Subject: Delivery robot for our restaurant fleet

We rent service machines to restaurants and canteens, and we want a self-driving robot that carries dishes from kitchen to table. It should have three open trays and a screen that tells guests what to take. We would place 1,500 a year. It is a mid-priced product: the rent has to pay it back, but it works in front of guests.

Each tray carries 10 kg, takes a 300 x 360 mm serving tray and clears dishes 150 mm tall. Staff load from behind while guests unload from the front. Guests also lean on things, so allow 200 N down on the front edge of the top tray. A 75 N shove at the top of the screen must not damage anything.

Our aisles are 700 mm wide and the robot must turn round in them. Keep it under 1.4 m tall and 60 kg. It should do 1 m/s, climb 5 degree ramps and cross 8 mm door thresholds, fully loaded. It must run 14 hours and recharge in eight.

If it is stopped or loses power, it has to halt within 0.8 m and stay put on a ramp, yet staff must be able to push it away. It has to notice feet, chair legs, table tops and stairs. Our sites already have infrared position markers on the ceiling.

It works indoors on dry floors, so IP20 will do, but soup gets spilled and must not reach the electrics. Customers knock these machines about. Our fitter should reach the fuses and battery plug on site within ten minutes, using hand tools.

The builder is a light equipment maker. It can pay for simple two-part tools only, with no moving cores, and it assembles by hand.

The designer's answer:

**What the loads ask of the wheels**

I allow 52 kg for the robot, so it weighs 82 kg loaded, or 804 N. A 5 degree ramp takes 804 × sin 5° = 70 N, and rolling at 2% takes 16 N more. With 165 mm wheels that is 86 × 0.0825 / 2 = 3.5 N m at each of two drives. The stop must work without power, so the brakes have to close by spring.

The aisle rules out a steered axle. Two driven wheels on one line, near the middle of the base, let it turn on the spot. The bumper's corner then sweeps a circle of about 610 mm.

**Keeping grip when the load changes**

| Choice | Option | At the brief's limits | Verdict |
|---|---|---|---|
| Drive wheels | Fixed to the chassis among four castors | A threshold under the castors lifts the tyres | Rejected |
| | On springs | 30 kg adds 26 N of ramp force, but hardly any grip | Rejected |
| | On rockers, each with a front castor | 30 kg adds 294 × 186/278 × 52/144 = 71 N to the tyres | Chosen |
| Motor | Geared, inboard | 90 mm is free between tyre and battery, and the arm takes 50 | Rejected |
| | In the hub | 5 N m rated, no reducer | Chosen |
| Tray support | One rear column | Blocks loading from behind | Rejected |
| | Two side uprights | Front and rear stay open | Chosen |

Each rocker pivots 92 mm ahead of the drive axle and 50 mm above the floor. Its castor is 76 mm ahead of the pivot. Two rear castors carry the tail. The rocker moves 6 degrees with the wheel rising and 4 with it falling, and ends on rubber both ways. A light hydraulic damper lets the wheel follow a step.

**Drive, brake and axle clamp**

The bought hub motor gives 5 N m rated and 15 peak. At 139 rpm it runs at 1.2 m/s. Two 17 mm bore ball bearings carry the rotor. A 4 N m spring-applied brake sits on the inner side.

The axle has flats 14 mm apart, held between an aluminium saddle and an 8 mm steel cap. Four M6 bolts at 5 N m give about 4.2 kN each. On a flat 9.6 mm wide they resist at least 16.7 kN × 4.8 mm = 80 N m, against the 15 N m peak. The cap bends to about 315 MPa under those bolts, so it is S355. Spring pins locate saddle and pivot bracket, because bolt clearance alone would let the wheels point askew.

**Trays between leaning uprights**

The uprights lean back 9 degrees. At the top tray this leaves about 255 mm of tray free ahead of them. The price is less stability against a backward push. They step out by 14 mm a side above the bottom tray, so the upper trays can be 392 mm wide against 364.

Each upright is a 30 x 15 x 2 mm steel tube. The 75 N shove puts 79 N m on the pair at their feet: 39.5 N m / 1,176 mm³ = 34 MPa. Each foot bridges the wheel and takes four M6 screws, 220 mm apart fore and aft.

A tray lies on a steel channel, and that on two hangers. Each hanger sits on two spigots 27 mm apart. A guest leaning on the top tray acts 289 mm ahead of them, so each spigot takes 200 × 289 / 2 / 27 = 1,070 N. The hanger holes bear on the spigots, so the M5 screws only hold the hanger on.

**Spills, heat and service**

The base top is a dish with two drains, whose funnels empty below the chassis plate. The service hatch stands on a ledge 14 mm above the dish floor, under a lid with an 8 mm overhanging skirt. With four tray nuts and four lid screws out, a 224 x 312 mm opening gives access to the computer and control board. Windows in the deck below lead to the fuses, the battery lead's plug on the power board and the drive boards.

**Seeing and stopping**

A lidar looks through a slot 181 mm above the floor and finds chair legs. Two stereo cameras are tilted up 15 degrees. With an 80 degree view they see the floor from 122 / tan 25° = 0.26 m. Two sensors look down for stairs, and a camera in the head reads the ceiling markers. A switch edge along the front is the last resort. Its 10 mm of give stops the loaded robot only from about 0.09 m/s: 0.09 × 0.06 s + 0.09² / (2 × 1.18) = 0.009 m. Any faster, lidar and cameras must slow it before it touches anyone; that control and the force of a bump are still to be worked out.

The stop button, the switch edge and a hot brake resistor each open one loop. That cuts drive power, turns the motor bridges off and closes the brakes without software. A separate release button lifts the brakes, even with the robot switched off.

**Materials and processes at 1,500 a year**

| Pieces | Material | Process | What it asks of the shape |
|---|---|---|---|
| Skirts, band, base top, lid, upright, arch and head covers, funnels | ABS | Injection moulding | One opening direction, draft; cross holes drilled in jigs |
| Light diffuser | PC | Injection moulding | Opens along the robot |
| Trays | Aluminium 5052-H32, 3 mm | Laser, bend | Lips stop short of the corners |
| Hangers, tray channels, feet, gussets, castor seats, axle caps, screen bracket | S355 | Laser, most bent | Large bend radii in 5 and 6 mm |
| Chassis plate (8 mm), deck (4 mm), cover strips (3 mm) | S235 | Laser, tapped | Flat |
| Swing arms, pivot, damper, sensor and camera brackets | S235 | Laser, bend | Pivot holes reamed in line |
| Battery cradle | DC01 | Laser, bend | 2 mm sheet |
| Upright tubes, crossbar | S235 | Bending | One radius in each |
| Tray bushes; posts; pivot pins | S235; 11SMnPb30; stainless 303 | Turning | Round |
| Axle saddles | Aluminium 6061-T6 | Sawing, milling | Slot and bolt holes in one set-up |
| Top and bottom pads; middle pad | Silicone | Pressed; die cut | Laid in, lift out to wash |
| Windows | Acrylic | Laser | Flat |
| Battery pads | Foam | Die cut | Flat |
| Power, drive and control boards | FR4 | Etched, placed | Flat, on standoffs |

Motors, castors, dampers, battery, computers, screen, sensors and buttons are bought.

**Cables**

Motor leads leave the hollow axles inward, with free length for the rocker's travel. Head power climbs the left upright and head data the right, taped to the tubes under the covers. The skirts' leads have loops long enough to take a skirt off before unplugging it under the hatch.

**Order of assembly**

1. Chassis plate with posts, rear castors, pivot brackets and complete rockers.
2. Lower boards and battery.
3. Deck, built and wired on the bench.
4. Welded uprights, skirts, band, base top and lid.
5. Crossbar, upright and arch covers, head.
6. Hangers, trays and pads.

**Check against the brief**

| Target | Verdict |
|---|---|
| 10 kg on each tray | To be tested with all trays loaded |
| 300 x 360 mm serving tray | Met: the smallest pad is 351 x 412 |
| 150 mm dishes | Met: 186 mm at the lowest gap |
| Front and rear access | Met: 372 mm between the uprights at the narrowest, for a 300 mm tray |
| 200 N on the top tray | To be tested. The tray reaches about 75 MPa; channel and hangers need a proof load. The robot stays down: 200 × 0.123 = 25 N m against an estimated 40 |
| 75 N at the screen | Missed when empty: with the brakes on, a steady push of about 50 N overturns it. Strength to be tested: the screen bracket sees about 107 MPa at its lower screw holes, and the crossbar screws must hold about 730 N each by friction |
| Turn in 700 mm | Met as drawn: 610 mm. To be checked again with the wheels and castors moved outward and the rear switch edges on; the circle must stay under 700 mm |
| Under 1.4 m and 60 kg | Height met: 1.26 m. Mass to be weighed with the wider base; 52 kg is allowed for without it, and the parts drawn come to about 49 kg before cables |
| 1 m/s | Met: 1.2 m/s |
| 5 degree ramp | Torque met, 3.5 of 5 N m. Grip to be tested; it needs a friction of about 0.35 |
| 8 mm threshold | To be tested. The battery cradle hangs 21 mm above the floor and clears it by 13. At a crawl the castor needs a push of 0.89 times its load, so the robot takes thresholds forward with a run-up |
| 14 hours | To be tested. The electronics and lifted brakes alone take about 34 W, and rolling loaded at full speed adds 16 N × 1.2 m/s = 19 W before losses. A 12 Ah battery would give 576 Wh / 14 h = 41 W, enough to drive for a third of the time at most. The 18 Ah battery gives 864 Wh / 14 h = 62 W, which leaves about 9 W in nonstop driving. Losses, the stair camera and the reserve kept below 42 V must all come out of that, so it may still run short on days with few stops. The losses are to be added up before release; if they pass 9 W, the battery must grow |
| Recharge in eight hours | 18 Ah / 3 A = 6 h, where 2 A would take 9 h; the taper at the end is to be timed |
| Halt in 0.8 m | To be tested on the level: 82 × 1.2² / (2 × 97 N) = 0.61 m, plus about 0.07 m while the brakes close. At full speed down a 5 degree ramp only 97 - 70 = 27 N would be left and it would need over 2 m. So ramps are entered in the robot's map, and the controller keeps it to 0.5 m/s down them and from 0.8 m before them. Even at the 60 kg limit 97 - 77 = 20 N is left, and 90 × 0.5² / (2 × 20 N) = 0.56 m, plus about 0.03 m while the brakes close; this is to be tested too |
| Hold on a ramp | Brake force met, 97 N against 70; grip to be tested |
| Push away when off | Met by the release button while the battery has charge; missed with a dead or unplugged battery, when nothing lifts the brakes. They need one hand lever that frees both, can be held while pushing and springs back when let go. The button stays in, and a robot left like that on a ramp rolls away, so the lever must replace it |
| Feet, legs, table tops, stairs | Feet, legs and table tops to be tested on site. Stairs missed at full speed, as their sensors warn too late: they lead the front castors by about 70 mm, and a halt takes 0.68 m. A depth camera in the head must see the edge sooner; its view over dishes on the top tray is to be checked |
| Spills, IP20 | To be tested with water |
| Ten-minute access | To be timed |
| Knocks in daily use | To be tested on the 3 mm ABS covers and the screen |
| Mid price | Not costed; parts, tools and assembly are to be priced against the rent before release |

**Weak spots**

- The empty robot is easy to tip. A steady push from behind of about 40 N m / 1.2 m = 33 N at the top of the head lifts the rear castors, and the body nods on to rubber. About 50 N at the screen overturns it backward, before the 75 N strength load is reached. A 75 N shove from the side tips it too, since the drive wheels stand only 185 mm and the rear castors 126 mm from the middle. Wheels and castors must move outward until the weight acts 75 × 1.26 / 510 = 0.19 m inside the tipping lines on all sides, even with the body nodded; the turning circle grows.
- Nothing looks to the rear, so it turns on the spot and drives forward. Each rear corner needs a switch edge, since the tail swings unseen. The controller keeps the tail to 0.08 m/s in turns on the spot, to stop within the edge's 10 mm of give. The brakes' 97 N × 0.185 m = 18 N m against about 3.6 kg m² slow a corner 0.3 m out at 1.5 m/s², and 0.08 × 0.06 s + 0.08² / (2 × 1.5) = 0.007 m.
- The only stop button sits 100 mm above the floor at the back, where staff must stoop for it. It must move to the head, in reach from front and back.

**Open points**

- The model below still lacks the wheels and castors farther out, the stair camera, the stop button in the head, the rear switch edges and the brake lever. Release waits for them.
- To be worked out for them: a wider base within the turning circle, a place in the head and a computer socket for the stair camera, an input on the control board for the rear edges, a way up an upright for the stop button's four wires, and a hand release that reaches both brakes as the rockers move.
- Also to be worked out: how lidar and cameras slow the robot before it touches anyone, and the force of a bump.

design.py (build123d, millimetres) builds the pieces and their assembly, and ends with product, the parts list, where each made piece names the folder of its shop programs. Its other words: bodies: what moves as one, the first standing still; joins: how the copies of a body hold; joints: a tree, each at 0 in the pose drawn; stops: copies that meet at the end of a range; loops: pins that close a linkage; rolls: how it runs on the floor; order: each copy with the way it comes from, and how far; show: about six seconds of the product at work; along: threaded on before the wire is fixed; carries: the load of its use; yearly: how many are made in a year; spec: the ratings, loads, sizes and flows of such a product; drives: what moves each axis; tools: tool points with their payload; harnesses: wires and cables with their ends, holds and runs, cut to length. Part 1 of 3:

FILE: design.py
"""Restaurant delivery robot: two hub motors, three trays between leaning uprights, a screen head. Forward is +y."""

import math
from functools import cache

from build123d import *


# ---- Base shells
WALL = 3  # moulded covers and the lid
SEAM, LUG_DRAFT, LUG_HOLE = 0.3, 1.2, 4.5
SKIRT_Z, BAND_Z, RIM_Z = 28, 148, 237
BASE_ROWS = [(SKIRT_Z, 226, 240, 245), (40, 229, 243, 250), (128, 224, 246, 238), (BAND_Z, 217, 242, 234), (RIM_Z, 214, 238, 222)]  # z, half width, rear, front
SPLIT_Y = 20  # seam of the two skirts
SIDE_DRAFT, END_SWEEP, END_R, CORNER_R = 0.9, 13, 600, 72
LIGHT_W, LIGHT_H = 236, 11
PANEL_W, PANEL_H, PANEL_Y, PANEL_Z, BUTTON_X = 92, 42, -224, 100, 28
PORT_Y, PORT_Z, PORT_T, ROCKER_X, CHARGE_X = -240, 59, 2, -24, 16
ROCKER_CUT, CHARGE_CUT, PORT_TABS = (19.4, 13), (26, 12), (7, 20)  # tabs: pitch, depth of their tips
BUTTONS = {12: (14, 18, 5), 16: (18, 26, 7), 19: (22, 14, 4)}  # thread: head, depth, tabs
LIDAR_Y, SLOT_Y, SLOT_Z, SLOT_H = 182, 160, 181, 26  # lidar slot
EYE_X, EYE_Y, EYE_Z, EYE_W, EYE_H = 110, 227, 122, 74, 26  # stereo camera pockets
EYE_YAW, EYE_TILT, EYE_FLARE = 20, 15, 40  # they see from 25 degrees below level to 55 above: the floor from 0.26 m, a foot from 0.13 m, a table top from 0.44 m
BUMPER_Z, BUMPER_W, BUMPER_DEEP = 50, 410, 15
DISH_Z = 219
LEDGE, LID_OPENING, LID_Y = (248, 336, 20), (224, 312, 36), -10  # hatch under the bottom tray, over all the boards: width, length, radius
LEDGE_Z, LID_SKIRT, LID_PLAY, LID_GRIP, GRIP_H = 233, 8, 0.7, (90, 12, 5), 16
DRAIN_X, DRAIN_Y, SPOUT_D, SPOUT_L = 160, -126, 10, 10
FUNNEL_X, FUNNEL_WALL, FUNNEL_TAIL, FUNNEL_NECK, FUNNEL_MOUTH, OUTLET_Z = 188, 2, 18, 22, 26, 70  # the outlets lie outside the sweep of the castors
SKIRT_LUGS = [(-173, 193), (-75, 214), (75, 214), (173, 193)]  # x, distance from the axle
BAND_LUGS = [(-170, -190), (-134, -206), (134, -206), (170, -190)]
TOP_POSTS, TOP_POST_H, TOP_POST_THREAD = [(x, LID_Y + y) for x in (-113, 113) for y in (-151, 151)], 80, 10
TONGUE_Z = (46, 116, 216)  # the rear skirt laps inside the front one, and that inside rear skirt and band

# ---- Uprights and arch, in the leaning frame: x across, y through the arch, z along the uprights
LEAN, ARCH_Y, HALF_DEPTH, BEVEL, ARCH_DRAFT = 9, 42, 44, 10, 0.6
ARCH = Location((0, ARCH_Y, 0), (LEAN, 0, 0))
NARROW, WIDE, THICK, ARCH_TOP = 213, 227, 27, 1071
LOW_STEP, HIGH_STEP, STEP_HALF = 382, 898, 14
LEG_SEAM, ARCH_SEAM = 362, 845
LAP, LAP_T, COVER_HOLE = 6, 1.2, 3.8  # the outer covers lap the band and the cap
OUTER_LINE = [(NARROW, 100), (NARROW, LOW_STEP - STEP_HALF, 15), (WIDE, LOW_STEP + STEP_HALF, 20), (WIDE, ARCH_SEAM - 2), (WIDE - 0.5, HIGH_STEP - STEP_HALF, 20),
              (NARROW, HIGH_STEP + STEP_HALF, 15), (210, 1017, 25), (121, ARCH_TOP, 15)]
INNER_LINE = [(NARROW - THICK, 100), (NARROW - THICK, LOW_STEP - 10, 15), (WIDE - THICK, LOW_STEP + 18, 15), (WIDE - THICK, HIGH_STEP - 18, 15),
              (NARROW - THICK, HIGH_STEP + 10, 24), (NARROW - THICK, 998, 16), (105, 1006, 20), (67, 993, 40)]
STRIP_Z, STRIP_FAR, STRIP_NEAR, STRIP_T = (350, 859, 929, 948), 21, 10, 3  # rows of cover screws
BOSS_Z, TUBE_SCREW_Z = (423, 832), 814
HOOK_SLOTS = (563, 627, 694, 798)
TUBE_W, TUBE_D, TUBE_WALL, TUBE_Z, TUBE_BEND, TUBE_R = 15, 30, 2, (199, 985), 18, 45
BAR_W, BAR_D, BAR_Z, BAR_KNEE, BAR_FLAT, BAR_R = 8, 22, 935, 1011, 115, 30  # crossbar, with 3 and 4 of play in the tubes
BAR_SCREW_Z, HEAD_SCREW, CAP_SCREW_X = (961, 976), (29, -4), 46

# ---- Head: its origin is where the back of the screen housing passes the top of the arch
HEAD_LEAN, HEAD_Y = 15, 45
HEAD_AT = (ARCH * Location((0, HEAD_Y, ARCH_TOP))).position
SCREEN = Plane(origin=(0, 0, 0), x_dir=(-1, 0, 0), z_dir=(0, math.cos(math.radians(HEAD_LEAN)), math.sin(math.radians(HEAD_LEAN))))
NECK = Plane(Location(-HEAD_AT) * ARCH)  # the leaning frame as seen from the head's origin
HEAD_HALF, HEAD_LOW, HEAD_HIGH, HEAD_R, HOUSING_H, BEZEL_H = 90, -86, 189, 40, 38, 8
HEAD_LINE = [(HEAD_HALF, HEAD_LOW, HEAD_R), (HEAD_HALF, HEAD_HIGH, HEAD_R)]
HEAD_MID = (HEAD_LOW + HEAD_HIGH) / 2
VIEW_W, VIEW_H = 137, 218  # 10.1 inch screen
TOWER_HALF, TOWER_SPREAD, TOWER_BACK, HOOD_BACK = 30, 0.6, [(1040, -41), (1200, -51)], -58
WAKE_Z, VOLUME_AT, VOLUME_Z, BUTTON_HOLE = 1111, (70, 112), 19, 19.2
WELL_X, WELL_Z, MAST_Y = 48, 32, -38
MARKER_Y, MARKER_Z, MARKER_D, MARKER_SCREW_X = -102, 118, 25, 20  # ceiling camera
BEZEL_SCREWS = [(x, y) for x in (-45, 45) for y in (HEAD_LOW + 14, HEAD_HIGH - 14)]
HOUSING_SCREWS, SCREEN_T = [(x, y) for x in (-30, 30) for y in (20, 86)], 5  # screen bracket
MAST_Z = ARCH_TOP - WALL + SCREEN_T
HEAD_BOARD_SCREWS, HEAD_BOARD_Z = [(x, y) for x in (-44, 44) for y in (32, 128)], 15

# ---- Trays
TRAY_Z = (292, 498, 747)  # undersides
TRAY_SIZE, LOW_TRAY_SIZE, TRAY_R, TRAY_T = (392, 450), (364, 425), 55, 3
SIDE_LIP, END_LIP, LIP_BACK = 17, 12, 66
PAD_T, PAD_RIM = 3, 5
FRAME_T, FRAME_D, FRAME_LIP, FRAME_GAP, FRAME_DROP = 2, 180, 14, 4, (15, 42)  # tray frames, whose ends stand clear of the bushes
HANGER_W, STUD_IN, STUD_PITCH, STUD_L, STUD_SLOT = 32, 20, 100, 15, (10, 5)  # the slots take up 3 mm at each upright
BUSH_Z = [(z - FRAME_DROP[0]) / math.cos(math.radians(LEAN)) + FRAME_DROP[0] - drop for z in TRAY_Z for drop in FRAME_DROP]
BUSH_D, BUSH_SHANK, BUSH_COLLAR, BUSH_THREAD = 12, 7.9, 6.5, 12
SPIGOT_D, SPIGOT_L, SPIGOT_HOLE = 7, 1.8, 7.5  # the hangers sit on the spigots of the bushes, with 0.2 of play once both are coated
ARCH_SCREWS = [(STRIP_FAR, STRIP_Z[1]), (STRIP_NEAR, STRIP_Z[2]), (STRIP_FAR, STRIP_Z[3])]

# ---- Chassis and running gear
PLATE_Z, PLATE_T, POST_H, POST_D, POST_THREAD, DECK_T = 85, 8, 53, 12, 13, 4
PLATE_TOP = PLATE_Z + PLATE_T
DECK_Z = PLATE_TOP + POST_H
DECK_TOP = DECK_Z + DECK_T
WHEEL_R, WHEEL_W, WHEEL_X = 82.5, 45, 185
AXLE_D, AXLE_FLATS, AXLE_END, SLOTS, MAGNETS, STATOR_R, STACK = 17, 14, 86, 27, 30, 55.5, 20
BEARING_Z = (-23, 9)
BRAKE_R, BRAKE_END, DISC_Z, HUB_R, HUB_FLATS, BRAKE_KEY = 42, -39, (-26, -23.6), 24, 44, 5
# Each swing arm is a rocker with the drive wheel behind its pivot and a front castor ahead of it, so grip grows with the payload.
# The pivots lie so far forward that the brakes cannot lift the tail; a light damper on each rocker lets the wheel follow a step, and rubber ends its travel both ways.
ARM_X, ARM_W, ARM_T, ARM_LOW, ARM_HIGH, ARM_LENGTH, ARM_NOSE, ARM_TAIL = 120, 50, 3, -14, 18, 156, (13, 30), (44, 8)
RISE_ANGLE, DROOP_ANGLE = 6, 4  # a 12 mm sill under the drive wheel; a 10 mm step or the foot of a 5 degree ramp under the castor
SEAT_T, SEAT_W, SEAT_KNEE, SEAT_DROP, SEAT_SLOPE = 6, 62, 38, 31, 50
PIVOT_Y, PIVOT_Z, PIN_D, FORK_W = 92, 50, 9.96, 59
ARM_FLOOR = PIVOT_Z + ARM_LOW + ARM_T
SADDLE, SADDLE_H, SADDLE_W, CLAMP_BOLTS, CAP_T = 40, 50, 30, (17, 29), 8
DOWEL_D, DOWEL_L, FORK_DOWELS, SADDLE_DOWELS = 4, 10, [(-17, -9), (17, 9)], [(0, -15), (0, 15)]  # spring pins set the direction of the wheels
DAMPER_Y, DAMPER_Z, DAMPER_L, DAMPER_D, DAMPER_ROD, BALL_D, BALL_OUT, BALL_THREAD = -44, 54, 118, 15, 6, 10, 13, 12
DAMPER_X, DAMPER_WINDOW, DAMPER_SCREW_Y = ARM_X + ARM_W / 2 - ARM_T - BALL_OUT, (20, 38, 4), (-24, -38)
BUFFER_X, BUFFER_Y, BUFFER_D, BUFFER_H = 109, -52, 20, 30
DROOP_Y, DROOP_D, DROOP_H, DROOP_POST_H = 149.5, 25, 10, 40
CASTOR_X, CASTOR_Y, CASTOR_R, CASTOR_TRAIL, CASTOR_HOLES = (126, ARM_X), (-162, 168), 31.5, 24, 45
CASTORS = [(s * x, y) for s in (-1, 1) for x, y in zip(CASTOR_X, CASTOR_Y)]
FOOT_X, FOOT_Y, FOOT_W, FOOT_T, FOOT_SPAN, FOOT_BOLT_X, FOOT_BOLT_Y = 175, 12.5, 70, 5, 76, 17, 110
GUSSET, GUSSET_TAB = 40, 12
S355_BEND = 1.5  # inner radius in thicknesses, for 5 and 6 mm plate
FOOT_BOLTS = [[(s * x, FOOT_Y + j * FOOT_BOLT_Y) for s in (-1, 1) for j in (-1, 1)] for x in (FOOT_X - FOOT_BOLT_X, FOOT_X + FOOT_BOLT_X)]
MID_POSTS = [(-105, -85), (105, -85)]
POSTS = FOOT_BOLTS[1] + MID_POSTS
BATTERY, BATTERY_Z, CRADLE_T, CRADLE_SCREWS = (140, 260, 60), 23, 2, (168, 120)
BATTERY_PAD, BATTERY_PAD_T, BATTERY_PAD_Y, BATTERY_SOCKET = (100, 25, 5), 3, 65, (45, 42)

# ---- Electrics
BOARD_T, BOARD_R, BOARD_LIFT, BOARD_EDGE = 1.6, 3, 8, 5
POWER_BOARD, DRIVE_BOARD, CONTROL_BOARD, COMPUTER = (140, 80), (100, 86), (100, 70), (100, 120)
POWER_AT, DRIVE_AT, DRIVE_SCREW_PITCH = (0, -118, PLATE_TOP), [(-51, 98, PLATE_TOP), (51, 98, PLATE_TOP)], 40
CONTROL_AT, COMPUTER_AT = (-60, 11, DECK_TOP), (60, -12, DECK_TOP)
BOARDS = [(POWER_BOARD, POWER_AT), *[(DRIVE_BOARD, at) for at in DRIVE_AT], (CONTROL_BOARD, CONTROL_AT), (COMPUTER, COMPUTER_AT)]
SINK_H, FAN_H, FAN_HOLES, LIDAR_HOLES = 16, 10, 32, 50
SENSOR_T, EYE_BACK, EYE_HOLES, WING_HALF, SENSOR_SCREWS = 3, 23, 44, 32, [(-60, 182), (60, 182)]
SPEAKER_X, SPEAKER_Y, SPEAKER_Z, SPEAKER_HOLES = 24, 209, 116, 33
RESISTOR, RESISTOR_AT, RESISTOR_HOLES, RESISTOR_FOOT = (30, 76, 13), (92, -143, DECK_TOP), [(0, -45), (0, 45)], 2.5
FLOOR_SENSORS, FLOOR_NOSE, FLOOR_SCREW_Y, FLOOR_EAR = [(-58, 216), (58, 216)], 10, -13, 2.5
PLATE_TIES = [(-42, 24), (42, 24), (-13, -35), (13, -35), (-13, 14), (13, 14)]
DECK_WINDOWS = [(148, 100, 10, 0, -126), (210, 92, 10, 0, 98)]  # width, length, radius, x, y
TRIM_T, TRIM_DEEP, TRIM_LENGTHS = 1.2, 6, (112, 180)
DECK_TIES, FOOT_TIE = [(-62, -56), (-124, -14), (-92, -150), (-92, -58)], (165, 19)


# ---- Helpers
UP = (Align.CENTER, Align.CENTER, Align.MIN)
DOWN = (Align.CENTER, Align.CENTER, Align.MAX)
SIDES = (-1, 1)
TOP, UNDER, ACROSS, LEFT, ALONG, BACK = (0, 0, 1), (0, 0, -1), (1, 0, 0), (-1, 0, 0), (0, 1, 0), (0, -1, 0)
HANDS = [(1, "left"), (2, "right")]


def tan(degrees):
    return math.tan(math.radians(degrees))


def both(half):
    """The corners of a right half, followed by their mirror images."""
    return [*half, *[(-p[0], *p[1:]) for p in reversed(half) if p[0]]]


def oblong(w, h, r=0, x=0, y=0):
    return [(x + i * w / 2, y + j * h / 2, r) for i, j in ((1, -1), (1, 1), (-1, 1), (-1, -1))]


def grid(w, h, x=0, y=0):
    return [p[:2] for p in oblong(w, h, 0, x, y)]


def outline(corners, inset=0):
    """The face within anticlockwise corners (u, v, radius), moved in by inset."""
    points, marks = [Vector(*c[:2]) for c in corners], []
    for k, corner in enumerate(corners):
        come, go = (points[k] - points[k - 1]).normalized(), (points[(k + 1) % len(points)] - points[k]).normalized()
        turn = math.atan2(come.cross(go).Z, come.dot(go))
        inward = Vector(0, 0, 1).cross(come + go).normalized()
        tip = points[k] + inward * (inset / math.cos(turn / 2))
        if len(corner) < 3 or not corner[2]:
            marks.append([tip])
            continue
        radius = max(corner[2] - inset * math.copysign(1, turn), 0.5)
        run, rise = radius * abs(math.tan(turn / 2)), math.copysign(radius / math.cos(turn / 2) - radius, turn)
        marks.append([tip - come * run, tip + inward * rise, tip + go * run])
    edges = []
    for last, mark in zip(marks[-1:] + marks, marks):
        if (mark[0] - last[-1]).length > 1e-6:
            edges.append(Edge.make_line(last[-1], mark[0]))
        if len(mark) == 3:
            edges.append(Edge.make_three_point_arc(*mark))
    return Face(Wire(edges))


def prism(plane, corners, start, end, inset=0):
    return Solid.extrude(plane.offset(start) * outline(corners, inset), plane.z_dir * (end - start))


def lofted(plane, rows):
    """A solid through rows (height over the plane, corners, inset)."""
    return Solid.make_loft([plane.offset(h) * outline(corners, inset).outer_wire() for h, corners, inset in rows], ruled=True)


def drafted(plane, corners, start, end, draft, inset=0):
    """A prism that widens by its draft from start to end."""
    return lofted(plane, [(start, corners, inset), (end, corners, inset - abs(end - start) * tan(draft))])


def peg(at, along, d, length, draft=0):
    """A round pin of diameter d at its start, which widens by its draft."""
    plane = Plane(origin=at, z_dir=along)
    return Solid.make_cone(d / 2, d / 2 + length * tan(draft), length, plane) if draft else Solid.make_cylinder(d / 2, length, plane)


def slab(x=(-600, 600), y=(-600, 600), z=(-100, 1400)):
    return Solid.make_box(x[1] - x[0], y[1] - y[0], z[1] - z[0], Plane((x[0], y[0], z[0])))


def folded(path, t, bend=1):
    """The corners of a bent sheet's section: the metal lies left of the path, and bends have an inner radius of bend times t."""
    points, near, far = [Vector(*p) for p in path], [], []
    ways = [(b - a).normalized() for a, b in zip(points, points[1:])]
    for point, come, go in zip(points, ways[:1] + ways, ways + ways[-1:]):
        turn = math.atan2(come.cross(go).Z, come.dot(go))
        other = point + Vector(0, 0, 1).cross(come + go).normalized() * (t / math.cos(turn / 2))
        radii = (0, 0) if abs(turn) < 1e-9 else sorted((bend * t, bend * t + t), reverse=turn > 0)
        near.append((point.X, point.Y, radii[0]))
        far.append((other.X, other.Y, radii[1]))
    return near + far[::-1]


def cut(*solids):
    add(list(solids), mode=Mode.SUBTRACT)


def keep(solid):
    add(solid, mode=Mode.INTERSECT)


def holes(points, d, plane=Plane.XY, reach=500):
    cut(*[peg(plane.from_local_coords((*p, -reach)), plane.z_dir, d, 2 * reach) for p in points])


def bosses(tips, along, length, screw=2.9):
    """Moulded bosses for tapping screws, from their tips along to the wall."""
    add([peg(tip, along, 2.2 * screw, length + 1, 0.6) for tip in tips])
    cut(*[peg(tip, along, 0.8 * screw, min(length, 12), -0.5) for tip in tips])


def turned(profile):
    """A solid of revolution about z from corners (radius, z)."""
    return Solid.revolve(Plane.XZ * outline(profile), 360, Axis.Z)


def facing(at, way, across=None):
    """The place of a part whose +z points that way."""
    return Plane(origin=at, x_dir=across, z_dir=way).location


def axis(place, way=1):
    return list(Plane(place).z_dir * way)


# ---- Base shells. Each skin is the outer body moved in by d: at 0 the outside, at WALL the room.
def base_end(half, length, way):
    """The three corners of the plan at the rear (way -1) or the front (1)."""
    tip = length + END_R / math.cos(math.radians(END_SWEEP)) - END_R
    y = tip - half * tan(END_SWEEP)
    x = half - (y - way * SPLIT_Y) * tan(SIDE_DRAFT)
    return [(way * x, way * y, CORNER_R), (0, way * tip, END_R), (-way * x, way * y, CORNER_R)]


def base_plan(half, rear, front):
    return [(half, SPLIT_Y), *base_end(half, front, 1), (-half, SPLIT_Y), *base_end(half, rear, -1)]


@cache
def base_skin(way, d):
    """The rear or the front of the base, running on past the seam, the floor and the rim."""
    rows, past = [(-40, *BASE_ROWS[0][1:]), *BASE_ROWS, (440, *BASE_ROWS[-1][1:])], 120
    sections = []
    for z, half, rear, front in rows:
        x, y = half + past * tan(SIDE_DRAFT), SPLIT_Y - way * past
        sections.append((z, [(way * x, y), *base_end(half, front if way > 0 else rear, way), (-way * x, y)], d))
    return lofted(Plane.XY, sections)


def lugs(points, way, z, side):
    """Tabs for M4 screws that stand in from the end wall and lie under (side -1) or on a plate's face at z."""
    with BuildPart() as tabs:
        ends = [(run, w, WALL + (run - 3) * tan(LUG_DRAFT)) for run, w in ((-7, 14), (60, 20))]
        add([lofted(Plane.XZ, [(-y - way * run, oblong(w, t, 0, x, z + side * t / 2), 0) for run, w, t in ends]) for x, y in points])
        keep(base_skin(way, 1))
    add(tabs.part)


def tongue_line(way):
    """The tongue of the rear (way -1) or the front skirt from the side, tapered to lead in"""
    low, middle, high = TONGUE_Z
    if way < 0:
        return [(SPLIT_Y - 1, low), (SPLIT_Y + LAP, low + 1), (SPLIT_Y + LAP, middle - 3), (SPLIT_Y - 1, middle - 2)]
    (y0, z0), (y1, z1) = band_line()[1:3]
    y = y0 + (y1 - y0) * (high - z0) / (z1 - z0)
    return [(y0 + 1, middle + 2), (y0 + 1, z0 - 1), (y + 2, high), (y - LAP, high - 1), (y0 - LAP, z0 + 1), (y0 - LAP, middle + 3)]


def tongues(way):
    with BuildPart() as laps:
        add(base_skin(-way, WALL - LAP_T))
        keep(prism(Plane.YZ, tongue_line(way), -300, 300))
    add(laps.part)


def rebates(way):
    """The room in a shell of that end for the tongues of the other."""
    with BuildPart() as room:
        add(base_skin(way, WALL - LAP_T - 0.2))
        keep(prism(Plane.YZ, tongue_line(-way), -300, 300, -SEAM))
    cut(room.part)


@cache
def rear_skin(d):
    with BuildPart() as skin:
        add(base_skin(-1, d))
        cut(drafted(Plane.XZ, oblong(PANEL_W, PANEL_H, 7, 0, PANEL_Z), -PANEL_Y - d, 270, 4, -d))
        cut(drafted(Plane.XZ, oblong(76, 21, 3, 0, PORT_Z), -PORT_Y - d * PORT_T / WALL, 270, 4, -d))
    return skin.part


def make_rear_skirt(drilled=True):
    screws = [(x, -y) for x, y in SKIRT_LUGS]
    with BuildPart() as skirt:
        add(rear_skin(0))
        keep(slab(y=(-300, SPLIT_Y - SEAM), z=(SKIRT_Z + SEAM, BAND_Z - SEAM)))
        tongues(-1)
        cut(rear_skin(WALL))
        rebates(-1)
        lugs(screws, -1, PLATE_Z, -1)
        if drilled:
            holes(screws, LUG_HOLE, Plane.XY.offset(PLATE_Z), 5)
        with BuildSketch(Plane.XZ.offset(-PANEL_Y - 5)):
            with Locations((0, PANEL_Z), (BUTTON_X, PANEL_Z)):
                Circle(16.2 / 2)  # 16 mm stop and start buttons
            with Locations((-BUTTON_X, PANEL_Z)):
                Circle(12.2 / 2)  # 12 mm release button
            with Locations((ROCKER_X, PORT_Z)):
                Rectangle(*ROCKER_CUT)  # 21 x 15 rocker switch
            with Locations((CHARGE_X, PORT_Z)):
                Rectangle(*CHARGE_CUT)
        extrude(amount=40, mode=Mode.SUBTRACT)
    return skirt.part


def eye_plane(side):
    """The floor of a stereo camera's pocket, turned outward and upward."""
    return Plane(Pos(side * EYE_X, EYE_Y, EYE_Z) * Rot(0, 0, 180 - side * EYE_YAW) * Rot(90 - EYE_TILT, 0, 0))


def eye_cheek(side, d):
    """The swelling that carries the lower edge of the pocket"""
    rim, line = eye_plane(side).offset(2.5 - d), oblong(EYE_W + 12, EYE_H + 12, 11)
    return Solid.make_loft([Pos(0, -back, 0) * (rim * outline(line, 1.1 * d - back * tan(10)).outer_wire()) for back in (0, 35)], ruled=True)


@cache
def front_skin(d):
    with BuildPart() as skin:
        add(base_skin(1, d))
        low, high, flare = SLOT_Z - SLOT_H / 2, SLOT_Z + SLOT_H / 2, 120 * tan(2)
        cut(prism(Plane.YZ, [(SLOT_Y, low, 3), (SLOT_Y + 120, low - flare), (SLOT_Y + 120, high + flare), (SLOT_Y, high, 3)], -300, 300, -d))
        for side in SIDES:
            add(eye_cheek(side, d))
            cut(drafted(eye_plane(side), oblong(EYE_W, EYE_H, 5), -d, 25, EYE_FLARE, -d * tan(45 - EYE_FLARE / 2)))
    return skin.part


def band_line():
    """The white band from the side: it sweeps up into the upright."""
    rear, front = [(ARCH * Location((0, s * HALF_DEPTH, LEG_SEAM - SEAM))).position for s in SIDES]
    down = lambda p, z: (p.Y + (p.Z - z) * tan(LEAN), z)
    return [(-300, BAND_Z + SEAM), (SPLIT_Y, BAND_Z + SEAM), down(front, RIM_Z - 12), (front.Y, front.Z), (rear.Y, rear.Z), (*down(rear, RIM_Z - SEAM), 16), (-300, RIM_Z - SEAM)]


def make_front_skirt(drilled=True):
    with BuildPart() as skirt:
        add(front_skin(0))
        keep(slab(y=(SPLIT_Y, 300), z=(SKIRT_Z + SEAM, RIM_Z - SEAM)))
        cut(prism(Plane.YZ, band_line(), -300, 300, -SEAM))
        tongues(1)
        cut(front_skin(WALL))
        rebates(1)
        lugs(SKIRT_LUGS, 1, PLATE_Z, -1)
        if drilled:
            holes(SKIRT_LUGS, LUG_HOLE, Plane.XY.offset(PLATE_Z), 5)
        cut(prism(Plane.XY, both([(36, SLOT_Y - 10), (33, LIDAR_Y + 33, 30)]), SLOT_Z - 20, SLOT_Z + SLOT_H / 2 - 1))  # room for the lidar
        for side in SIDES:  # camera openings
            cut(Solid.extrude(Pos(0, 1, 0) * (eye_plane(side) * outline(oblong(EYE_W - 14, EYE_H - 10, 4))), (0, -8, 0)))
        with BuildSketch(Plane.XZ.offset(-SPEAKER_Y)):  # speaker slots and the bumper's lead
            with Locations((0, SPEAKER_Z - 4)), GridLocations(8, 0, 11, 1):
                SlotOverall(24, 3, rotation=90)
            with Locations((0, BUMPER_Z)):
                Circle(5)
        extrude(amount=-80, mode=Mode.SUBTRACT)
    return skirt.part


def band_lips(d):
    """The wedge on top of the band's legs, which the outer covers hold in"""
    rear, front = [(ARCH * Location((0, y, LEG_SEAM - SEAM - 1))).position for y in (4 - HALF_DEPTH, 2)]
    return base_skin(-1, d).intersect(prism(Plane.YZ, [(rear.Y, rear.Z), (front.Y, front.Z), (rear.Y, front.Z)], -300, 300)).solid()


def make_white_band(drilled=True):
    with BuildPart() as band:
        add(base_skin(-1, 0))
        keep(prism(Plane.YZ, band_line(), -300, 300))
        add(band_lips(WALL - LAP_T + 0.1))
        cut(base_skin(-1, WALL))
        cut(prism(Plane.XZ, oblong(LIGHT_W, 2 * LIGHT_H, 4, 0, BAND_Z), 200, 270))
        rebates(-1)
        lugs(BAND_LUGS, -1, DECK_TOP, 1)
        if drilled:
            holes(BAND_LUGS, LUG_HOLE, Plane.XY.offset(DECK_TOP), 5)
    return band.part


def make_light_diffuser():
    with BuildPart() as flange:
        add(base_skin(-1, WALL + 0.05))
        keep(slab(x=(-LIGHT_W / 2 - 3, LIGHT_W / 2 + 3), y=(-270, -200), z=(BAND_Z - 5, BAND_Z + LIGHT_H + 5)))
    with BuildPart() as diffuser:
        add(base_skin(-1, 1.5))
        keep(prism(Plane.XZ, oblong(LIGHT_W, 2 * LIGHT_H, 4, 0, BAND_Z), 205, 270, 0.2))
        add(flange.part)
        cut(base_skin(-1, WALL + 1.3))
        keep(slab(z=(BAND_Z + SEAM, RIM_Z)))
    return diffuser.part


@cache
def top_skin(d):
    """A dish with a raised shoulder at the foot of each upright and a raised ledge that keeps spills from the hatch."""
    _, half, rear, front = BASE_ROWS[-1]
    plan, foot = base_plan(half, rear, front), ARCH_Y - RIM_Z * tan(LEAN)
    with BuildPart() as dish:
        add(lofted(Plane.XY, [(DISH_Z - d, plan, 40 - 0.3 * d), (RIM_Z + 1 - d, plan, 10 - 0.3 * d)]))
        for side in SIDES:
            shoulder = oblong(100, 104, 16, side * (NARROW - THICK + 44), foot)
            cut(lofted(Plane.XY, [(DISH_Z - 1 - d, shoulder, 0.35 * d - 26), (RIM_Z + 2 - d, shoulder, 0.35 * d + 2)]))
    with BuildPart() as skin:
        add(drafted(Plane.XY, plan, RIM_Z - d, RIM_Z - 80, 1, WALL + 0.5 + d))
        cut(dish.part)
        add(drafted(Plane.XY, oblong(*LEDGE, 0, LID_Y), LEDGE_Z - d, DISH_Z - 1 - d, 3, d))
    return skin.part


def make_base_top():
    plan = base_plan(*BASE_ROWS[-1][1:])
    with BuildPart() as top:
        add(top_skin(0))
        keep(slab(z=(DECK_TOP + 30, RIM_Z + 1)))
        cut(top_skin(WALL))
        cut(slab(z=(0, RIM_Z - 9)) - prism(Plane.XY, plan, -1, RIM_Z, 10))
        foot, x = ARCH_Y - RIM_Z * tan(LEAN), NARROW - THICK
        notch = [(240, -42), (240, 42), (x + 2, 30), (x + 2, 10), (x - 2.8, 7), (x - 2.8, -7), (x + 2, -10), (x + 2, -30)]  # for tube, bushes and cables
        for side in SIDES:
            cut(drafted(Plane.XY, [(side * u, foot + side * v) for u, v in notch], RIM_Z + 1, RIM_Z - 10, 1))
        cut(prism(Plane.XY, oblong(*LID_OPENING, 0, LID_Y), DECK_TOP, RIM_Z))
        holes(TOP_POSTS, 4.6)
        spouts = [(s * DRAIN_X, DRAIN_Y, DISH_Z - WALL - SPOUT_L) for s in SIDES]  # they hang free in the funnels
        add([peg(tip, TOP, SPOUT_D, SPOUT_L + 1, 1) for tip in spouts])
        cut(*[peg(tip, TOP, SPOUT_D - 3, SPOUT_L + WALL + 1, 1) for tip in spouts])
    return top.part


def funnel_tail(z):
    """The width of a funnel's square tail at that height."""
    return FUNNEL_TAIL - 2 * (DECK_TOP - z) * tan(1)


@cache
def funnel_skin(d):
    """A hopper that stands on the deck and reaches in under the spout; its tail passes deck and chassis plate."""
    reach, top = FUNNEL_X - DRAIN_X, DISH_Z - WALL - SEAM
    tail = [(z, oblong(funnel_tail(z), funnel_tail(z), 5), d) for z in (OUTLET_Z - d, DECK_TOP + d)]
    neck, mouth = oblong(FUNNEL_NECK, FUNNEL_NECK, 6), oblong(FUNNEL_MOUTH + reach, FUNNEL_MOUTH, 8, -reach / 2)
    with BuildPart() as skin:
        add(lofted(Plane.XY, tail))
        add(lofted(Plane.XY, [(DECK_TOP + d, neck, d), (top - 15, mouth, d + 0.3), (top + d, mouth, d)]))
    return skin.part


def make_drain_funnel():
    with BuildPart() as funnel:
        add(funnel_skin(0))
        cut(funnel_skin(FUNNEL_WALL))
    return funnel.part


@cache
def lid_skin(d):
    """A cap whose skirt hangs over the ledge, with a hollow ridge to lift it by."""
    with BuildPart() as skin:
        add(drafted(Plane.XY, oblong(*LEDGE, 0, LID_Y), WALL - d, -LID_SKIRT - d, 3, d - WALL - LID_PLAY))
        add(drafted(Plane.XY, oblong(*LID_GRIP, 0, LID_Y), WALL + GRIP_H - d, WALL - 1 - d, 2, d))
        if not d:
            fillet([edge for face in skin.faces().filter_by(Plane.XY).sort_by(Axis.Z)[1:] for edge in face.edges()], 2)
    return skin.part


def make_service_lid():
    with BuildPart() as lid:
        add(lid_skin(0))
        cut(lid_skin(WALL))
        holes(TOP_POSTS, 4.5)
    return lid.part


# ---- Upright and arch covers, in the leaning frame
@cache
def arch_outer(d):
    return prism(Plane.XZ, both(OUTER_LINE), -150, 150, d)


def make_outer_cover():
    with BuildPart() as cover:
        add(arch_outer(0))
        keep(slab((100, 300), (-HALF_DEPTH, HALF_DEPTH), (LEG_SEAM, ARCH_SEAM - SEAM)))
        cut(arch_outer(WALL))
        cut(*prism(Plane.XZ, both(OUTER_LINE), 2 - HALF_DEPTH, HALF_DEPTH - 2, LAP_T).cut(slab(z=(LEG_SEAM + LAP, ARCH_SEAM - LAP))).solids())  # rebates
        bosses([(WIDE - THICK + WALL, s * STRIP_FAR, z) for s in SIDES for z in BOSS_Z], (1, 0, 0), THICK - 2 * WALL)
        for side in SIDES:  # ribs that lie on the tube
            add(drafted(Plane.YZ, oblong(1.6, 400, 0, side * 9, sum(BOSS_Z) / 2), WIDE - (THICK - TUBE_W) / 2, WIDE - 1, 1))
    return cover.part


@cache
def inner_skin(d):
    """The black side of the right upright: a flat inner face between two bevels."""
    line = [(420, 100), (420, 900), (WIDE - THICK, 900), *INNER_LINE[2::-1]]
    run = (THICK - WALL - 2) / BEVEL
    flat = HALF_DEPTH - BEVEL - d * (math.hypot(1, run) - 1) / run
    edge = HALF_DEPTH - d
    rows = [(flat, line, d), (edge, line, d + (edge - flat) * run), (edge + 1, line, d + 70)]
    return lofted(Plane.XZ, [(-h, c, i) for h, c, i in rows[::-1]] + rows)


def make_right_inner_cover():
    with BuildPart() as cover:
        add(inner_skin(0))
        cut(inner_skin(WALL))
        keep(arch_outer(WALL + SEAM))
        foot = lambda y: (y, (RIM_Z + SEAM) / math.cos(math.radians(LEAN)) - y * tan(LEAN))
        keep(prism(Plane.YZ, [foot(-60), foot(60), (60, ARCH_SEAM - SEAM), (-60, ARCH_SEAM - SEAM)], 100, 300))
        holes([(0, z) for z in BUSH_Z], BUSH_D + 2, Plane.YZ)
        holes([(s * STRIP_FAR, z) for s in SIDES for z in (STRIP_Z[0], *BOSS_Z)], COVER_HOLE, Plane.YZ)
        seat = (tube_face(TUBE_SCREW_Z), 0, TUBE_SCREW_Z)
        add(peg(seat, LEFT, 8, STRIP_T + 1, 1))
        cut(peg(seat, LEFT, COVER_HOLE, 8, -1))
        with BuildSketch(Plane.YZ):
            with Locations([(0, z) for z in HOOK_SLOTS]):
                SlotOverall(22, 4)
        extrude(amount=300, mode=Mode.SUBTRACT)
    return cover.part


def make_left_inner_cover():
    right = make_right_inner_cover()
    with BuildPart() as cover:
        mirror(right, Plane.YZ)
    return cover.part


@cache
def arch_opening(d):
    """The opening under the arch, from its middle plane to the rear face, where it is bevelled."""
    line, flat = both(INNER_LINE), HALF_DEPTH - BEVEL - 0.6 * d
    inset = lambda y: (27 - y) * tan(ARCH_DRAFT) - d
    return lofted(Plane.XZ, [(-1, line, inset(-1)), (flat, line, inset(flat)), (flat + BEVEL + 0.5, line, inset(flat) - 19)])


def make_arch_cover(drilled=True):
    with BuildPart() as room:
        add(slab(y=(WALL - HALF_DEPTH, 0.5), z=(800, 1100)))
        cut(arch_opening(WALL))
    with BuildPart() as cover:
        add(arch_outer(WALL + 0.1))
        keep(slab(y=(-HALF_DEPTH, -0.1), z=(ARCH_SEAM, 1100)))
        cut(arch_opening(0))
        cut(room.part)
        if drilled:
            holes([(-y, z) for y, z in ARCH_SCREWS], COVER_HOLE, Plane.YZ)
    return cover.part


def make_arch_cap():
    with BuildPart() as cap:
        add(arch_outer(0))
        keep(slab(y=(-HALF_DEPTH, HALF_DEPTH), z=(ARCH_SEAM, 1100)))
        cut(arch_outer(WALL))
        add([drafted(Plane.XY, oblong(LAP_T, 60, 0, s * (WIDE - WALL + 0.8)), ARCH_SEAM - LAP + 1, ARCH_SEAM + 1, LUG_DRAFT) for s in SIDES])  # lips
        cut(prism(Plane.XY, oblong(78, 80, 3, 0, 25), 1050, 1100))  # the head's brackets stand here
        holes([(s * CAP_SCREW_X, 5) for s in SIDES], 4.5, Plane.XY.offset(ARCH_TOP), 10)
    return cap.part


# ---- Head
def tower_plan(back):
    return both([(TOWER_HALF, back, 10), (TOWER_HALF + 125 * TOWER_SPREAD, back + 125)])


@cache
def head_skin(d):
    """A bevelled plate on the back of the screen housing, with the camera tower and its hood."""
    line = both([(HEAD_HALF, -90), HEAD_LINE[1]])
    with BuildPart() as hood:
        add(prism(NECK, tower_plan(HOOD_BACK), 1100, 1300, d))
        side = Plane(origin=NECK.origin, x_dir=NECK.y_dir, z_dir=(1, 0, 0))
        keep(prism(side, [(-70, 1192), (80, 1128), (80, 1220), (-70, 1240)], -150, 150, d))
    with BuildPart() as skin:
        add(lofted(NECK, [(z, tower_plan(back), d) for z, back in TOWER_BACK]))
        add(hood.part)
        split(bisect_by=SCREEN.offset(d - 1), keep=Keep.BOTTOM)
        add(lofted(SCREEN, [(d, line, d), (0.4 * d - 3, line, d + 0.1), (d - 8, line, 5 + 0.4 * d)]))
    return skin.part


def wake_plane():
    """The back of the tower at the wake button."""
    (z0, y0), (z1, y1) = TOWER_BACK
    slope = (y1 - y0) / (z1 - z0)
    return Plane(NECK.location * facing((0, y0 + slope * (WAKE_Z - z0), WAKE_Z), (0, -1, slope), (1, 0, 0)))


def marker_plane():
    """The top of the hood over the ceiling camera."""
    point, normal = max(head_skin(0).find_intersection_points(Axis((0, MARKER_Y, 0), (0, 0, 1))), key=lambda hit: hit[0].Z)
    return Plane(origin=point, x_dir=(1, 0, 0), z_dir=normal)


def make_head_back(drilled=True):
    seats = [Vector(s * WELL_X, MAST_Y, WELL_Z) for s in SIDES]
    with BuildPart() as wells:
        add([peg(seat, (0, -1, 0), 13, 60, 2) for seat in seats])
        keep(head_skin(1.2))
    with BuildPart() as back:
        add(head_skin(0))
        cut(head_skin(WALL))
        split(bisect_by=NECK.offset(ARCH_TOP + SEAM), keep=Keep.TOP)
        add(wells.part)
        cut(*[peg(seat - (0, 2.5, 0), (0, -1, 0), 9, 60, 2) for seat in seats])
        holes([(seat.X, seat.Z) for seat in seats], 3.4, Plane.XZ)
        if drilled:
            holes([(0, 0)], BUTTON_HOLE, wake_plane(), 6)  # 19 mm push button
            holes([(0, 0)], MARKER_D, marker_plane(), 6)
    return back.part


@cache
def housing_skin(d):
    line = both(HEAD_LINE)
    with BuildPart() as skin:
        add(lofted(Plane.XY, [(d, line, d + (HOUSING_H - d) * tan(1)), (HOUSING_H + d, line, d - d * tan(1))]))
        cut(*[peg((x, y, HOUSING_H - 10 + d), (0, 0, -1), 8 + 1.4 * d, HOUSING_H, 1) for x, y in BEZEL_SCREWS])  # screw wells
    return skin.part


def volume_plane(y):
    return Plane(origin=((HOUSING_H - VOLUME_Z) * tan(1) - HEAD_HALF, y, VOLUME_Z), x_dir=(0, 1, 0), z_dir=(-1, 0, -tan(1)))


def make_screen_housing(drilled=True):
    with BuildPart() as housing:
        add(housing_skin(0))
        cut(housing_skin(WALL))
        holes(BEZEL_SCREWS, 3.4)
        bosses([(x, y, HEAD_BOARD_Z) for x, y in HEAD_BOARD_SCREWS], (0, 0, -1), HEAD_BOARD_Z - WALL)
        add([peg((x, y, 10), (0, 0, -1), 8, 8, 1) for x, y in HOUSING_SCREWS])
        holes(HOUSING_SCREWS, 2.8)
        cut(prism(Plane.XY, oblong(40, 56, 5, 0, 48), -1, 5))  # the plugs pass here
        if drilled:
            for y in VOLUME_AT:
                holes([(0, 0)], BUTTON_HOLE, volume_plane(y), 6)  # 19 mm push buttons
    return housing.part


@cache
def bezel_skin(d):
    line = both(HEAD_LINE)
    return lofted(Plane.XY, [(HOUSING_H - d, line, d - 0.03 * d), (HOUSING_H + 4 - 0.4 * d, line, d + 0.1), (HOUSING_H + BEZEL_H - d, line, 4 + 0.4 * d)])


def make_bezel():
    with BuildPart() as bezel:
        add(bezel_skin(0))
        cut(bezel_skin(WALL))
        cut(prism(Plane.XY, oblong(VIEW_W, VIEW_H, 2, 0, HEAD_MID), 0, 60))
        bosses([(x, y, HOUSING_H - 7) for x, y in BEZEL_SCREWS], (0, 0, 1), BEZEL_H + 7 - WALL)
    return bezel.part


# ---- Trays and pads
def tray_lips(size):
    """For the side lips and the end lips: the plane of their section, half the span, their height, half their length."""
    w, l = size
    return [(Plane.XZ, w / 2, SIDE_LIP, l / 2 - LIP_BACK), (Plane.YZ, l / 2, END_LIP, w / 2 - LIP_BACK)]


def pad_line(size):
    return oblong(*[side - 4 * TRAY_T - 1 for side in size], TRAY_R - 1)


def frame_y(tier):
    """The middle of a tray frame, between the uprights."""
    return ARCH_Y - (TRAY_Z[tier] - FRAME_DROP[0]) * tan(LEAN)


def like_tiers(tier):
    """The two upper tiers share their tray and their frame."""
    return (1, 2) if tier else (0,)


def collar_x(tier):
    """The faces of the bushes that the right hanger lies against."""
    return tube_face(BUSH_Z[2 * tier]) - BUSH_COLLAR


def tray_studs(tier):
    middles = [frame_y(k) for k in like_tiers(tier)]
    return grid(2 * (collar_x(tier) - STUD_IN), STUD_PITCH, 0, sum(middles) / len(middles))


def tray(size, tier):
    with BuildPart() as sheet:
        extrude(outline(pad_line(size), 1), TRAY_T)
        for plane, half, high, run in tray_lips(size):
            add(prism(plane, folded([(-half, high), (-half, 0), (half, 0), (half, high)], TRAY_T), -run, run))
        tips = [e for e in sheet.edges() if abs(e.length - TRAY_T) < 1e-6 and e.center().Z > END_LIP - 0.1]
        fillet(tips, 3)
        holes(tray_studs(tier), 4)  # M4 clinch studs
    return sheet.part


def make_tray():
    return tray(TRAY_SIZE, 1)


def make_bottom_tray():
    return tray(LOW_TRAY_SIZE, 0)


def make_middle_pad():
    with BuildPart() as mat:
        extrude(outline(pad_line(TRAY_SIZE)), PAD_T)
    return mat.part


def make_bottom_pad():
    """A mat with a quilt of shallow grip dimples."""
    across, along, pitch = 10, 23, (32, 16)
    spots = [((i - (across - 1 - j % 2) / 2) * pitch[0], (j - (along - 1) / 2) * pitch[1], PAD_T) for j in range(along) for i in range(across - j % 2)]
    dimple = lofted(Plane.XY, [(z, [(2 * w, 0), (0, w), (-2 * w, 0), (0, -w)], 0) for z, w in ((-0.9, 1.5), (0.05, 7.5))])
    with BuildPart() as mat:
        add(drafted(Plane.XY, pad_line(LOW_TRAY_SIZE), 0, PAD_T, -5))
        cut(*[Pos(spot) * dimple for spot in spots])
    return mat.part


def make_top_pad():
    """A smooth mat whose hollow rims cap the tray's lips; a low rim runs on round the corners."""
    line = pad_line(TRAY_SIZE)
    with BuildPart() as mat:
        add(drafted(Plane.XY, line, 0, PAD_T + PAD_RIM, -2))
        cut(drafted(Plane.XY, line, PAD_T, PAD_T + PAD_RIM + 1, 10, 3.5))
        for plane, half, high, run in tray_lips(TRAY_SIZE):
            top, inner = high - TRAY_T, half - TRAY_T
            rim = [(inner - 5, 0), (inner - TRAY_T - 0.2, 0), (inner - 0.4, TRAY_T), (inner - 0.2, top + 0.2), (half + 0.2, top + 0.2), (half + 0.4, 1.5), (half + 2.2, 1.5),
                   (half + 2, top + 2.2, 1.5), (inner - 2.2, top + 2.2, 1.5), (inner - 3, PAD_T + PAD_RIM + 1), (inner - 5, PAD_T + PAD_RIM - 0.5)]
            for side in SIDES:
                add(prism(plane, [(side * p[0], *p[1:]) for p in rim[::side]], -run, run))
    return mat.part


# ---- Chassis
def board_holes(size, at=(0, 0)):
    return grid(DRIVE_SCREW_PITCH if size == DRIVE_BOARD else size[0] - 2 * BOARD_EDGE, size[1] - 2 * BOARD_EDGE, *at[:2])


def tie_holes(ties):
    holes([(x + s * 6, y) for x, y in ties for s in SIDES], 6.6)


def funnel_holes(z):
    cut(*[prism(Plane.XY, oblong(funnel_tail(z), funnel_tail(z), 5, s * FUNNEL_X, DRAIN_Y), -1, 10, -0.3) for s in SIDES])


REAR_CASTOR_SCREWS, FRONT_CASTOR_SCREWS = [[p for s in SIDES for p in grid(CASTOR_HOLES, CASTOR_HOLES, s * x, y)] for x, y in zip(CASTOR_X, CASTOR_Y)]
FORK_SCREWS = [(s * ARM_X + i * 11, PIVOT_Y) for s in SIDES for i in SIDES]
FORK_PINS, SADDLE_PINS = [[(s * ARM_X + x, at + y) for s in SIDES for x, y in pair] for pair, at in ((FORK_DOWELS, PIVOT_Y), (SADDLE_DOWELS, 0))]
DAMPER_SCREWS = [(s * DAMPER_X, DAMPER_Y - BALL_OUT + y) for s in SIDES for y in DAMPER_SCREW_Y]


def make_chassis_plate():
    rail = WHEEL_X + WHEEL_W / 2 + 4  # it backs the skirts beside the wheels
    bay = [(rail, -88, 5), (rail, 95, 5), (159, 95, 8), (159, 56, 3), (141, 56, 5), (141, 36, 3), (94, 36, 5), (94, 14, 3), (56, 14, 8),
           (56, -14, 8), (94, -14, 3), (94, -32, 5), (119, -32, 3), (119, -72, 5), (159, -72, 3), (159, -88, 5)]
    seat = both([(ARM_W / 2, -SEAT_KNEE - 18, 4), (ARM_W / 2, -SEAT_KNEE, 3), (SEAT_W / 2 + 3, -SEAT_KNEE, 5), (SEAT_W / 2 + 3, SEAT_W / 2 + 5, 12)])
    with BuildPart() as plate:
        extrude(outline(base_plan(233, 244, 244), 12), PLATE_T)
        for side in SIDES:  # wheel, brake, axle clamp, motor lead and damper; seat of the front castor
            cut(prism(Plane.XY, [(side * p[0], *p[1:]) for p in bay[::side]], -1, 10))
            cut(Pos(side * ARM_X, CASTOR_Y[1]) * prism(Plane.XY, seat, -1, 10))
        cut(prism(Plane.XY, oblong(116, 100, 8, 0, -215), -1, 10))  # service panel and battery lead
        holes(FLOOR_SENSORS, FLOOR_NOSE + 0.5)
        holes(FORK_PINS, DOWEL_D)
        holes(REAR_CASTOR_SCREWS + FORK_SCREWS + grid(*CRADLE_SCREWS) + [(s * BUFFER_X, BUFFER_Y) for s in SIDES], 6)
        holes([(x, s * y) for x, y in SKIRT_LUGS for s in SIDES], 4)
        funnel_holes(PLATE_TOP)
        holes([p for size, at in BOARDS[:3] for p in board_holes(size, at)] + [(x, y + FLOOR_SCREW_Y) for x, y in FLOOR_SENSORS], 3)
        holes(POSTS, 6.6)
        tie_holes(PLATE_TIES)
    return plate.part


def make_deck():
    with BuildPart() as deck:
        extrude(outline(base_plan(BASE_ROWS[3][1] + 4, *BASE_ROWS[3][2:]), 9), DECK_T)
        cut(*[prism(Plane.XY, oblong(100, 146, 5, s * 209, 5), -1, 10) for s in SIDES])  # wheels, with the buffers squeezed
        cut(*[prism(Plane.XY, oblong(*window), -1, 10) for window in DECK_WINDOWS])  # the lower boards lift out here
        cut(*[prism(Plane.XY, oblong(*DAMPER_WINDOW, s * DAMPER_X, DAMPER_Y - 8), -1, 10) for s in SIDES])
        holes(POSTS, 6.6)
        holes([(s * ARM_X, DROOP_Y) for s in SIDES], 6)
        holes(FOOT_BOLTS[0], 8.7)  # M6 clinch nuts
        holes(BAND_LUGS + TOP_POSTS + SENSOR_SCREWS + DAMPER_SCREWS, 4)
        holes(RESISTOR_HOLES, 4, Plane(RESISTOR_AT))
        funnel_holes(DECK_TOP)
        holes([p for size, at in BOARDS[3:] for p in board_holes(size, at)] + grid(LIDAR_HOLES, LIDAR_HOLES, 0, LIDAR_Y), 3)
        tie_holes(DECK_TIES)
    return deck.part


def tapped(z, way, d, depth):
    cut(peg((0, 0, z), (0, 0, way), d, depth))
    core = d - {5: 0.8, 6: 1}[d]
    cut(Plane((0, 0, z), z_dir=(0, 0, way)) * turned([(0, 0), (core / 2, 0), (core / 2, depth + 3), (0, depth + 3 + 0.3 * core)]))


def make_deck_post():
    with BuildPart() as post:
        Cylinder(POST_D / 2, POST_H, align=UP)
        chamfer(post.edges().filter_by(GeomType.CIRCLE), 0.5)
        tapped(0, 1, 6, POST_THREAD)
        tapped(POST_H, -1, 6, POST_THREAD)
    return post.part


def make_battery_cradle():
    half, floor, reach = BATTERY[0] / 2 + 0.3 + CRADLE_T, BATTERY_Z - CRADLE_T, BATTERY[1] / 2 + 0.3 + CRADLE_T
    brim, edge = PLATE_Z - CRADLE_T, CRADLE_SCREWS[0] / 2 + 9
    with BuildPart() as cradle:
        add(prism(Plane.XZ, folded([(-edge, brim), (-half, brim), (-half, floor), (half, floor), (half, brim), (edge, brim)], CRADLE_T), -74, 74))
        add(prism(Plane.YZ, folded([(-reach, floor + 16), (-reach, floor), (reach, floor), (reach, floor + 16)], CRADLE_T), -40, 40))
        cut(prism(Plane.YZ, oblong(44, 60, 5, 0, PLATE_Z), -120, 120))  # motor leads
        holes(grid(*CRADLE_SCREWS), 6.6)
    return cradle.part


def make_battery_pad():
    with BuildPart() as pad:
        extrude(outline(oblong(*BATTERY_PAD)), BATTERY_PAD_T)
    return pad.part


# ---- Suspension
def make_pivot_bracket():
    half, high = FORK_W / 2, PLATE_Z - PIVOT_Z
    with BuildPart() as bracket:
        add(prism(Plane.XZ, folded([(half, -12), (half, high), (-half, high), (-half, -12)], ARM_T), -15, 15))
        fillet(bracket.edges().filter_by(Axis.X).group_by(Axis.Z)[0], 6)
        holes([(0, 0)], 10, Plane.YZ)
        holes([(x - ARM_X, 0) for x, _ in FORK_SCREWS[2:]], 6.6)
        holes(FORK_DOWELS, DOWEL_D)
    return bracket.part

def make_swing_arm():
    half, (chin, tip), (run, low) = ARM_W / 2, ARM_NOSE, ARM_TAIL
    with BuildPart() as arm:
        add(prism(Plane.XZ, folded([(-half, ARM_HIGH), (-half, ARM_LOW), (half, ARM_LOW), (half, ARM_HIGH)], ARM_T), -tip, ARM_LENGTH))
        fillet(arm.edges().filter_by(Axis.X).group_by(Axis.Z)[-1], 2)
        cut(prism(Plane.YZ, [(chin, ARM_LOW - 1), (tip + 1, ARM_LOW - 1), (tip + 1, ARM_HIGH - 3), (chin, ARM_LOW + 3 * ARM_T)], -ARM_W, ARM_W))  # the castor trails here
        cut(prism(Plane.YZ, [(-ARM_LENGTH, low), (run - ARM_LENGTH, ARM_HIGH), (-ARM_LENGTH, ARM_HIGH)], -ARM_W, ARM_W))  # the tail clears the chassis plate until the buffer is squeezed by a quarter
        holes([(0, 0)], 12, Plane.YZ)  # H7 seats of the 10 x 12 bushes
        holes(grid(*CLAMP_BOLTS, 0, -PIVOT_Y), 6.6)
        holes([(x, y - PIVOT_Y) for x, y in SADDLE_DOWELS], DOWEL_D)
        holes([(DAMPER_Y - PIVOT_Y, DAMPER_Z - PIVOT_Z)], 6.2, Plane.YZ)  # the damper's stud, in the outer wall of either side
    return arm.part


def make_castor_seat():
    """It lies on the front castor; its tail slopes down between the walls of the swing arm."""
    tail, half = (-SEAT_KNEE - SEAT_DROP / tan(SEAT_SLOPE), -SEAT_DROP), ARM_W / 2 - ARM_T - 0.1
    with BuildPart() as seat:
        extrude(outline(oblong(SEAT_W, SEAT_W, 8)), SEAT_T)
        add(prism(Plane.YZ, folded([tail, (-SEAT_KNEE, 0), (0, 0)], SEAT_T, S355_BEND), -half, half))
        holes(grid(CASTOR_HOLES, CASTOR_HOLES), 6)
    return seat.part


PIN_HEAD, PIN_GROOVE, PIN_L = (14, 2.5), (FORK_W + 0.6, 1.05, 8), FORK_W + 4  # groove for a DIN 6799 clip, size 8


def make_pivot_pin():
    start, width, d = PIN_GROOVE
    with BuildPart() as pin:
        Cylinder(PIN_HEAD[0] / 2, PIN_HEAD[1], align=DOWN)
        Cylinder(PIN_D / 2, PIN_L, align=UP)
        chamfer(pin.edges().sort_by(Axis.Z)[-1], 0.6)
        cut(turned(oblong(4, width, 0, d / 2 + 2, start + width / 2)))
    return pin.part


def make_axle_saddle():
    seat = WHEEL_R - AXLE_FLATS / 2 - ARM_FLOOR
    with BuildPart() as saddle:
        Box(SADDLE_W, SADDLE, SADDLE_H, align=UP)
        with Locations((0, 0, seat)):
            Box(SADDLE_W, AXLE_D + 0.1, SADDLE, align=UP, mode=Mode.SUBTRACT)  # 17 mm motor axle
        chamfer([e for e in saddle.edges().filter_by(Axis.X).group_by(Axis.Z)[-1] if abs(e.center().Y) < AXLE_D], 0.5)
        holes(grid(*CLAMP_BOLTS), 6.6)
        cut(*[Pos(*at) * turned([(0, 0), (DOWEL_D / 2, 0), (DOWEL_D / 2, DOWEL_L), (0, DOWEL_L + 0.3 * DOWEL_D)]) for at in SADDLE_DOWELS])
    return saddle.part


def make_axle_cap():
    with BuildPart() as cap:
        extrude(outline(oblong(SADDLE_W, SADDLE + 4, 4)), CAP_T)
        holes(grid(*CLAMP_BOLTS), 6.6)
    return cap.part


def make_damper_bracket():
    """An angle on the deck for the upper stud of the damper."""
    half, stud = DAMPER_WINDOW[0] / 2, DAMPER_Z + DAMPER_L - DECK_TOP
    with BuildPart() as bracket:
        add(prism(Plane.YZ, folded([(DAMPER_SCREW_Y[1] - 8, 0), (0, 0), (0, stud + half)], DECK_T), -half, half))
        holes([(0, stud)], 6.2, Plane.XZ)
        holes([(0, y) for y in DAMPER_SCREW_Y], 4.5)
    return bracket.part


def ring(outer, inner, h):
    with BuildPart() as part:
        Cylinder(outer / 2, h, align=UP)
        Hole(inner / 2)
    return part.part


# ---- Sensor bracket
def wing(side):
    return eye_plane(side).offset(-EYE_BACK)


def make_sensor_bracket():
    """It hangs under the deck: a plumb flange for the speakers between two sloping wings for the cameras."""
    back, flange, rear = wing(1).origin, 46, 162
    across = Plane(Pos(back.X, back.Y) * Rot(0, 0, -EYE_YAW) * Plane.YZ.location)
    knee, tip = [((back.Z - z) * tan(EYE_TILT), z) for z in (DECK_Z, back.Z - 10)]
    outer, inner = [tuple(across.from_local_coords((knee[0] - 6, 0, s * WING_HALF)))[:2] for s in (1, -1)]
    right = prism(across, folded([tip, knee, (knee[0] - 6, DECK_Z)], SENSOR_T), -WING_HALF, WING_HALF)
    with BuildPart() as bracket:
        add(prism(Plane.XY, both([(30, rear + 12), (flange, rear), (outer[0] - 6, rear), outer, inner, (flange, SPEAKER_Y - 8)]), DECK_Z - SENSOR_T, DECK_Z))
        add(prism(Plane.YZ, folded([(SPEAKER_Y, SPEAKER_Z - 21), (SPEAKER_Y, DECK_Z), (SPEAKER_Y - 12, DECK_Z)], SENSOR_T), -flange, flange))
        add([right, right.mirror(Plane.YZ)])
        holes(SENSOR_SCREWS, 4.5)
        for side in SIDES:
            holes([(side * SPEAKER_X, SPEAKER_Z)], SPEAKER_FRAME_CUT, Plane.XZ)
            holes(grid(SPEAKER_HOLES, SPEAKER_HOLES, side * SPEAKER_X, SPEAKER_Z), 3, Plane.XZ)
            holes([(s * EYE_HOLES / 2, 0) for s in SIDES], 3.4, wing(side), 4)
            cut(prism(wing(side), oblong(20, 10, 3), -4, 4))
    return bracket.part


# ---- Frame of the uprights
TUBE_X = (NARROW - THICK / 2, WIDE - THICK / 2)
STEP_RUN = (WIDE - NARROW) / tan(TUBE_BEND) / 2
TUBE_PATH = [(TUBE_X[0], TUBE_Z[0]), (TUBE_X[0], LOW_STEP + 2 - STEP_RUN), (TUBE_X[1], LOW_STEP + 2 + STEP_RUN),
             (TUBE_X[1], HIGH_STEP - 2 - STEP_RUN), (TUBE_X[0], HIGH_STEP - 2 + STEP_RUN), (TUBE_X[0], TUBE_Z[1])]
BAR_X = TUBE_X[0] - TUBE_W / 2 + TUBE_WALL + BAR_W / 2  # the screws draw the crossbar against the inner walls
BAR_PATH = both([(BAR_X, BAR_Z), (BAR_X, BAR_KNEE), (BAR_FLAT, ARCH_TOP - WALL - BAR_W / 2)])


def tube_face(z):
    """The inner face of the right tube at that height."""
    return TUBE_X[LOW_STEP < z < HIGH_STEP] - TUBE_W / 2


def make_upright_tube():
    with BuildPart() as tube:
        with BuildLine(Plane.XZ):
            FilletPolyline(*TUBE_PATH, radius=TUBE_R)
        with BuildSketch(Plane((TUBE_X[0], 0, TUBE_Z[0]))):
            RectangleRounded(TUBE_W, TUBE_D, 3)
            RectangleRounded(TUBE_W - 2 * TUBE_WALL, TUBE_D - 2 * TUBE_WALL, 1, mode=Mode.SUBTRACT)
        sweep()
        holes([(0, z) for z in BUSH_Z], 8, Plane.YZ)
        holes([(0, TUBE_SCREW_Z)], 3, Plane.YZ.offset(tube_face(TUBE_SCREW_Z)), 4)
        holes([(0, z) for z in BAR_SCREW_Z], 5.5, Plane.YZ.offset(tube_face(BAR_Z)), 4)
        holes([(s * STRIP_NEAR, STRIP_Z[2]) for s in SIDES], COVER_HOLE, Plane.YZ.offset(tube_face(BAR_Z)), 4)  # for the tips of two arch screws
    return tube.part
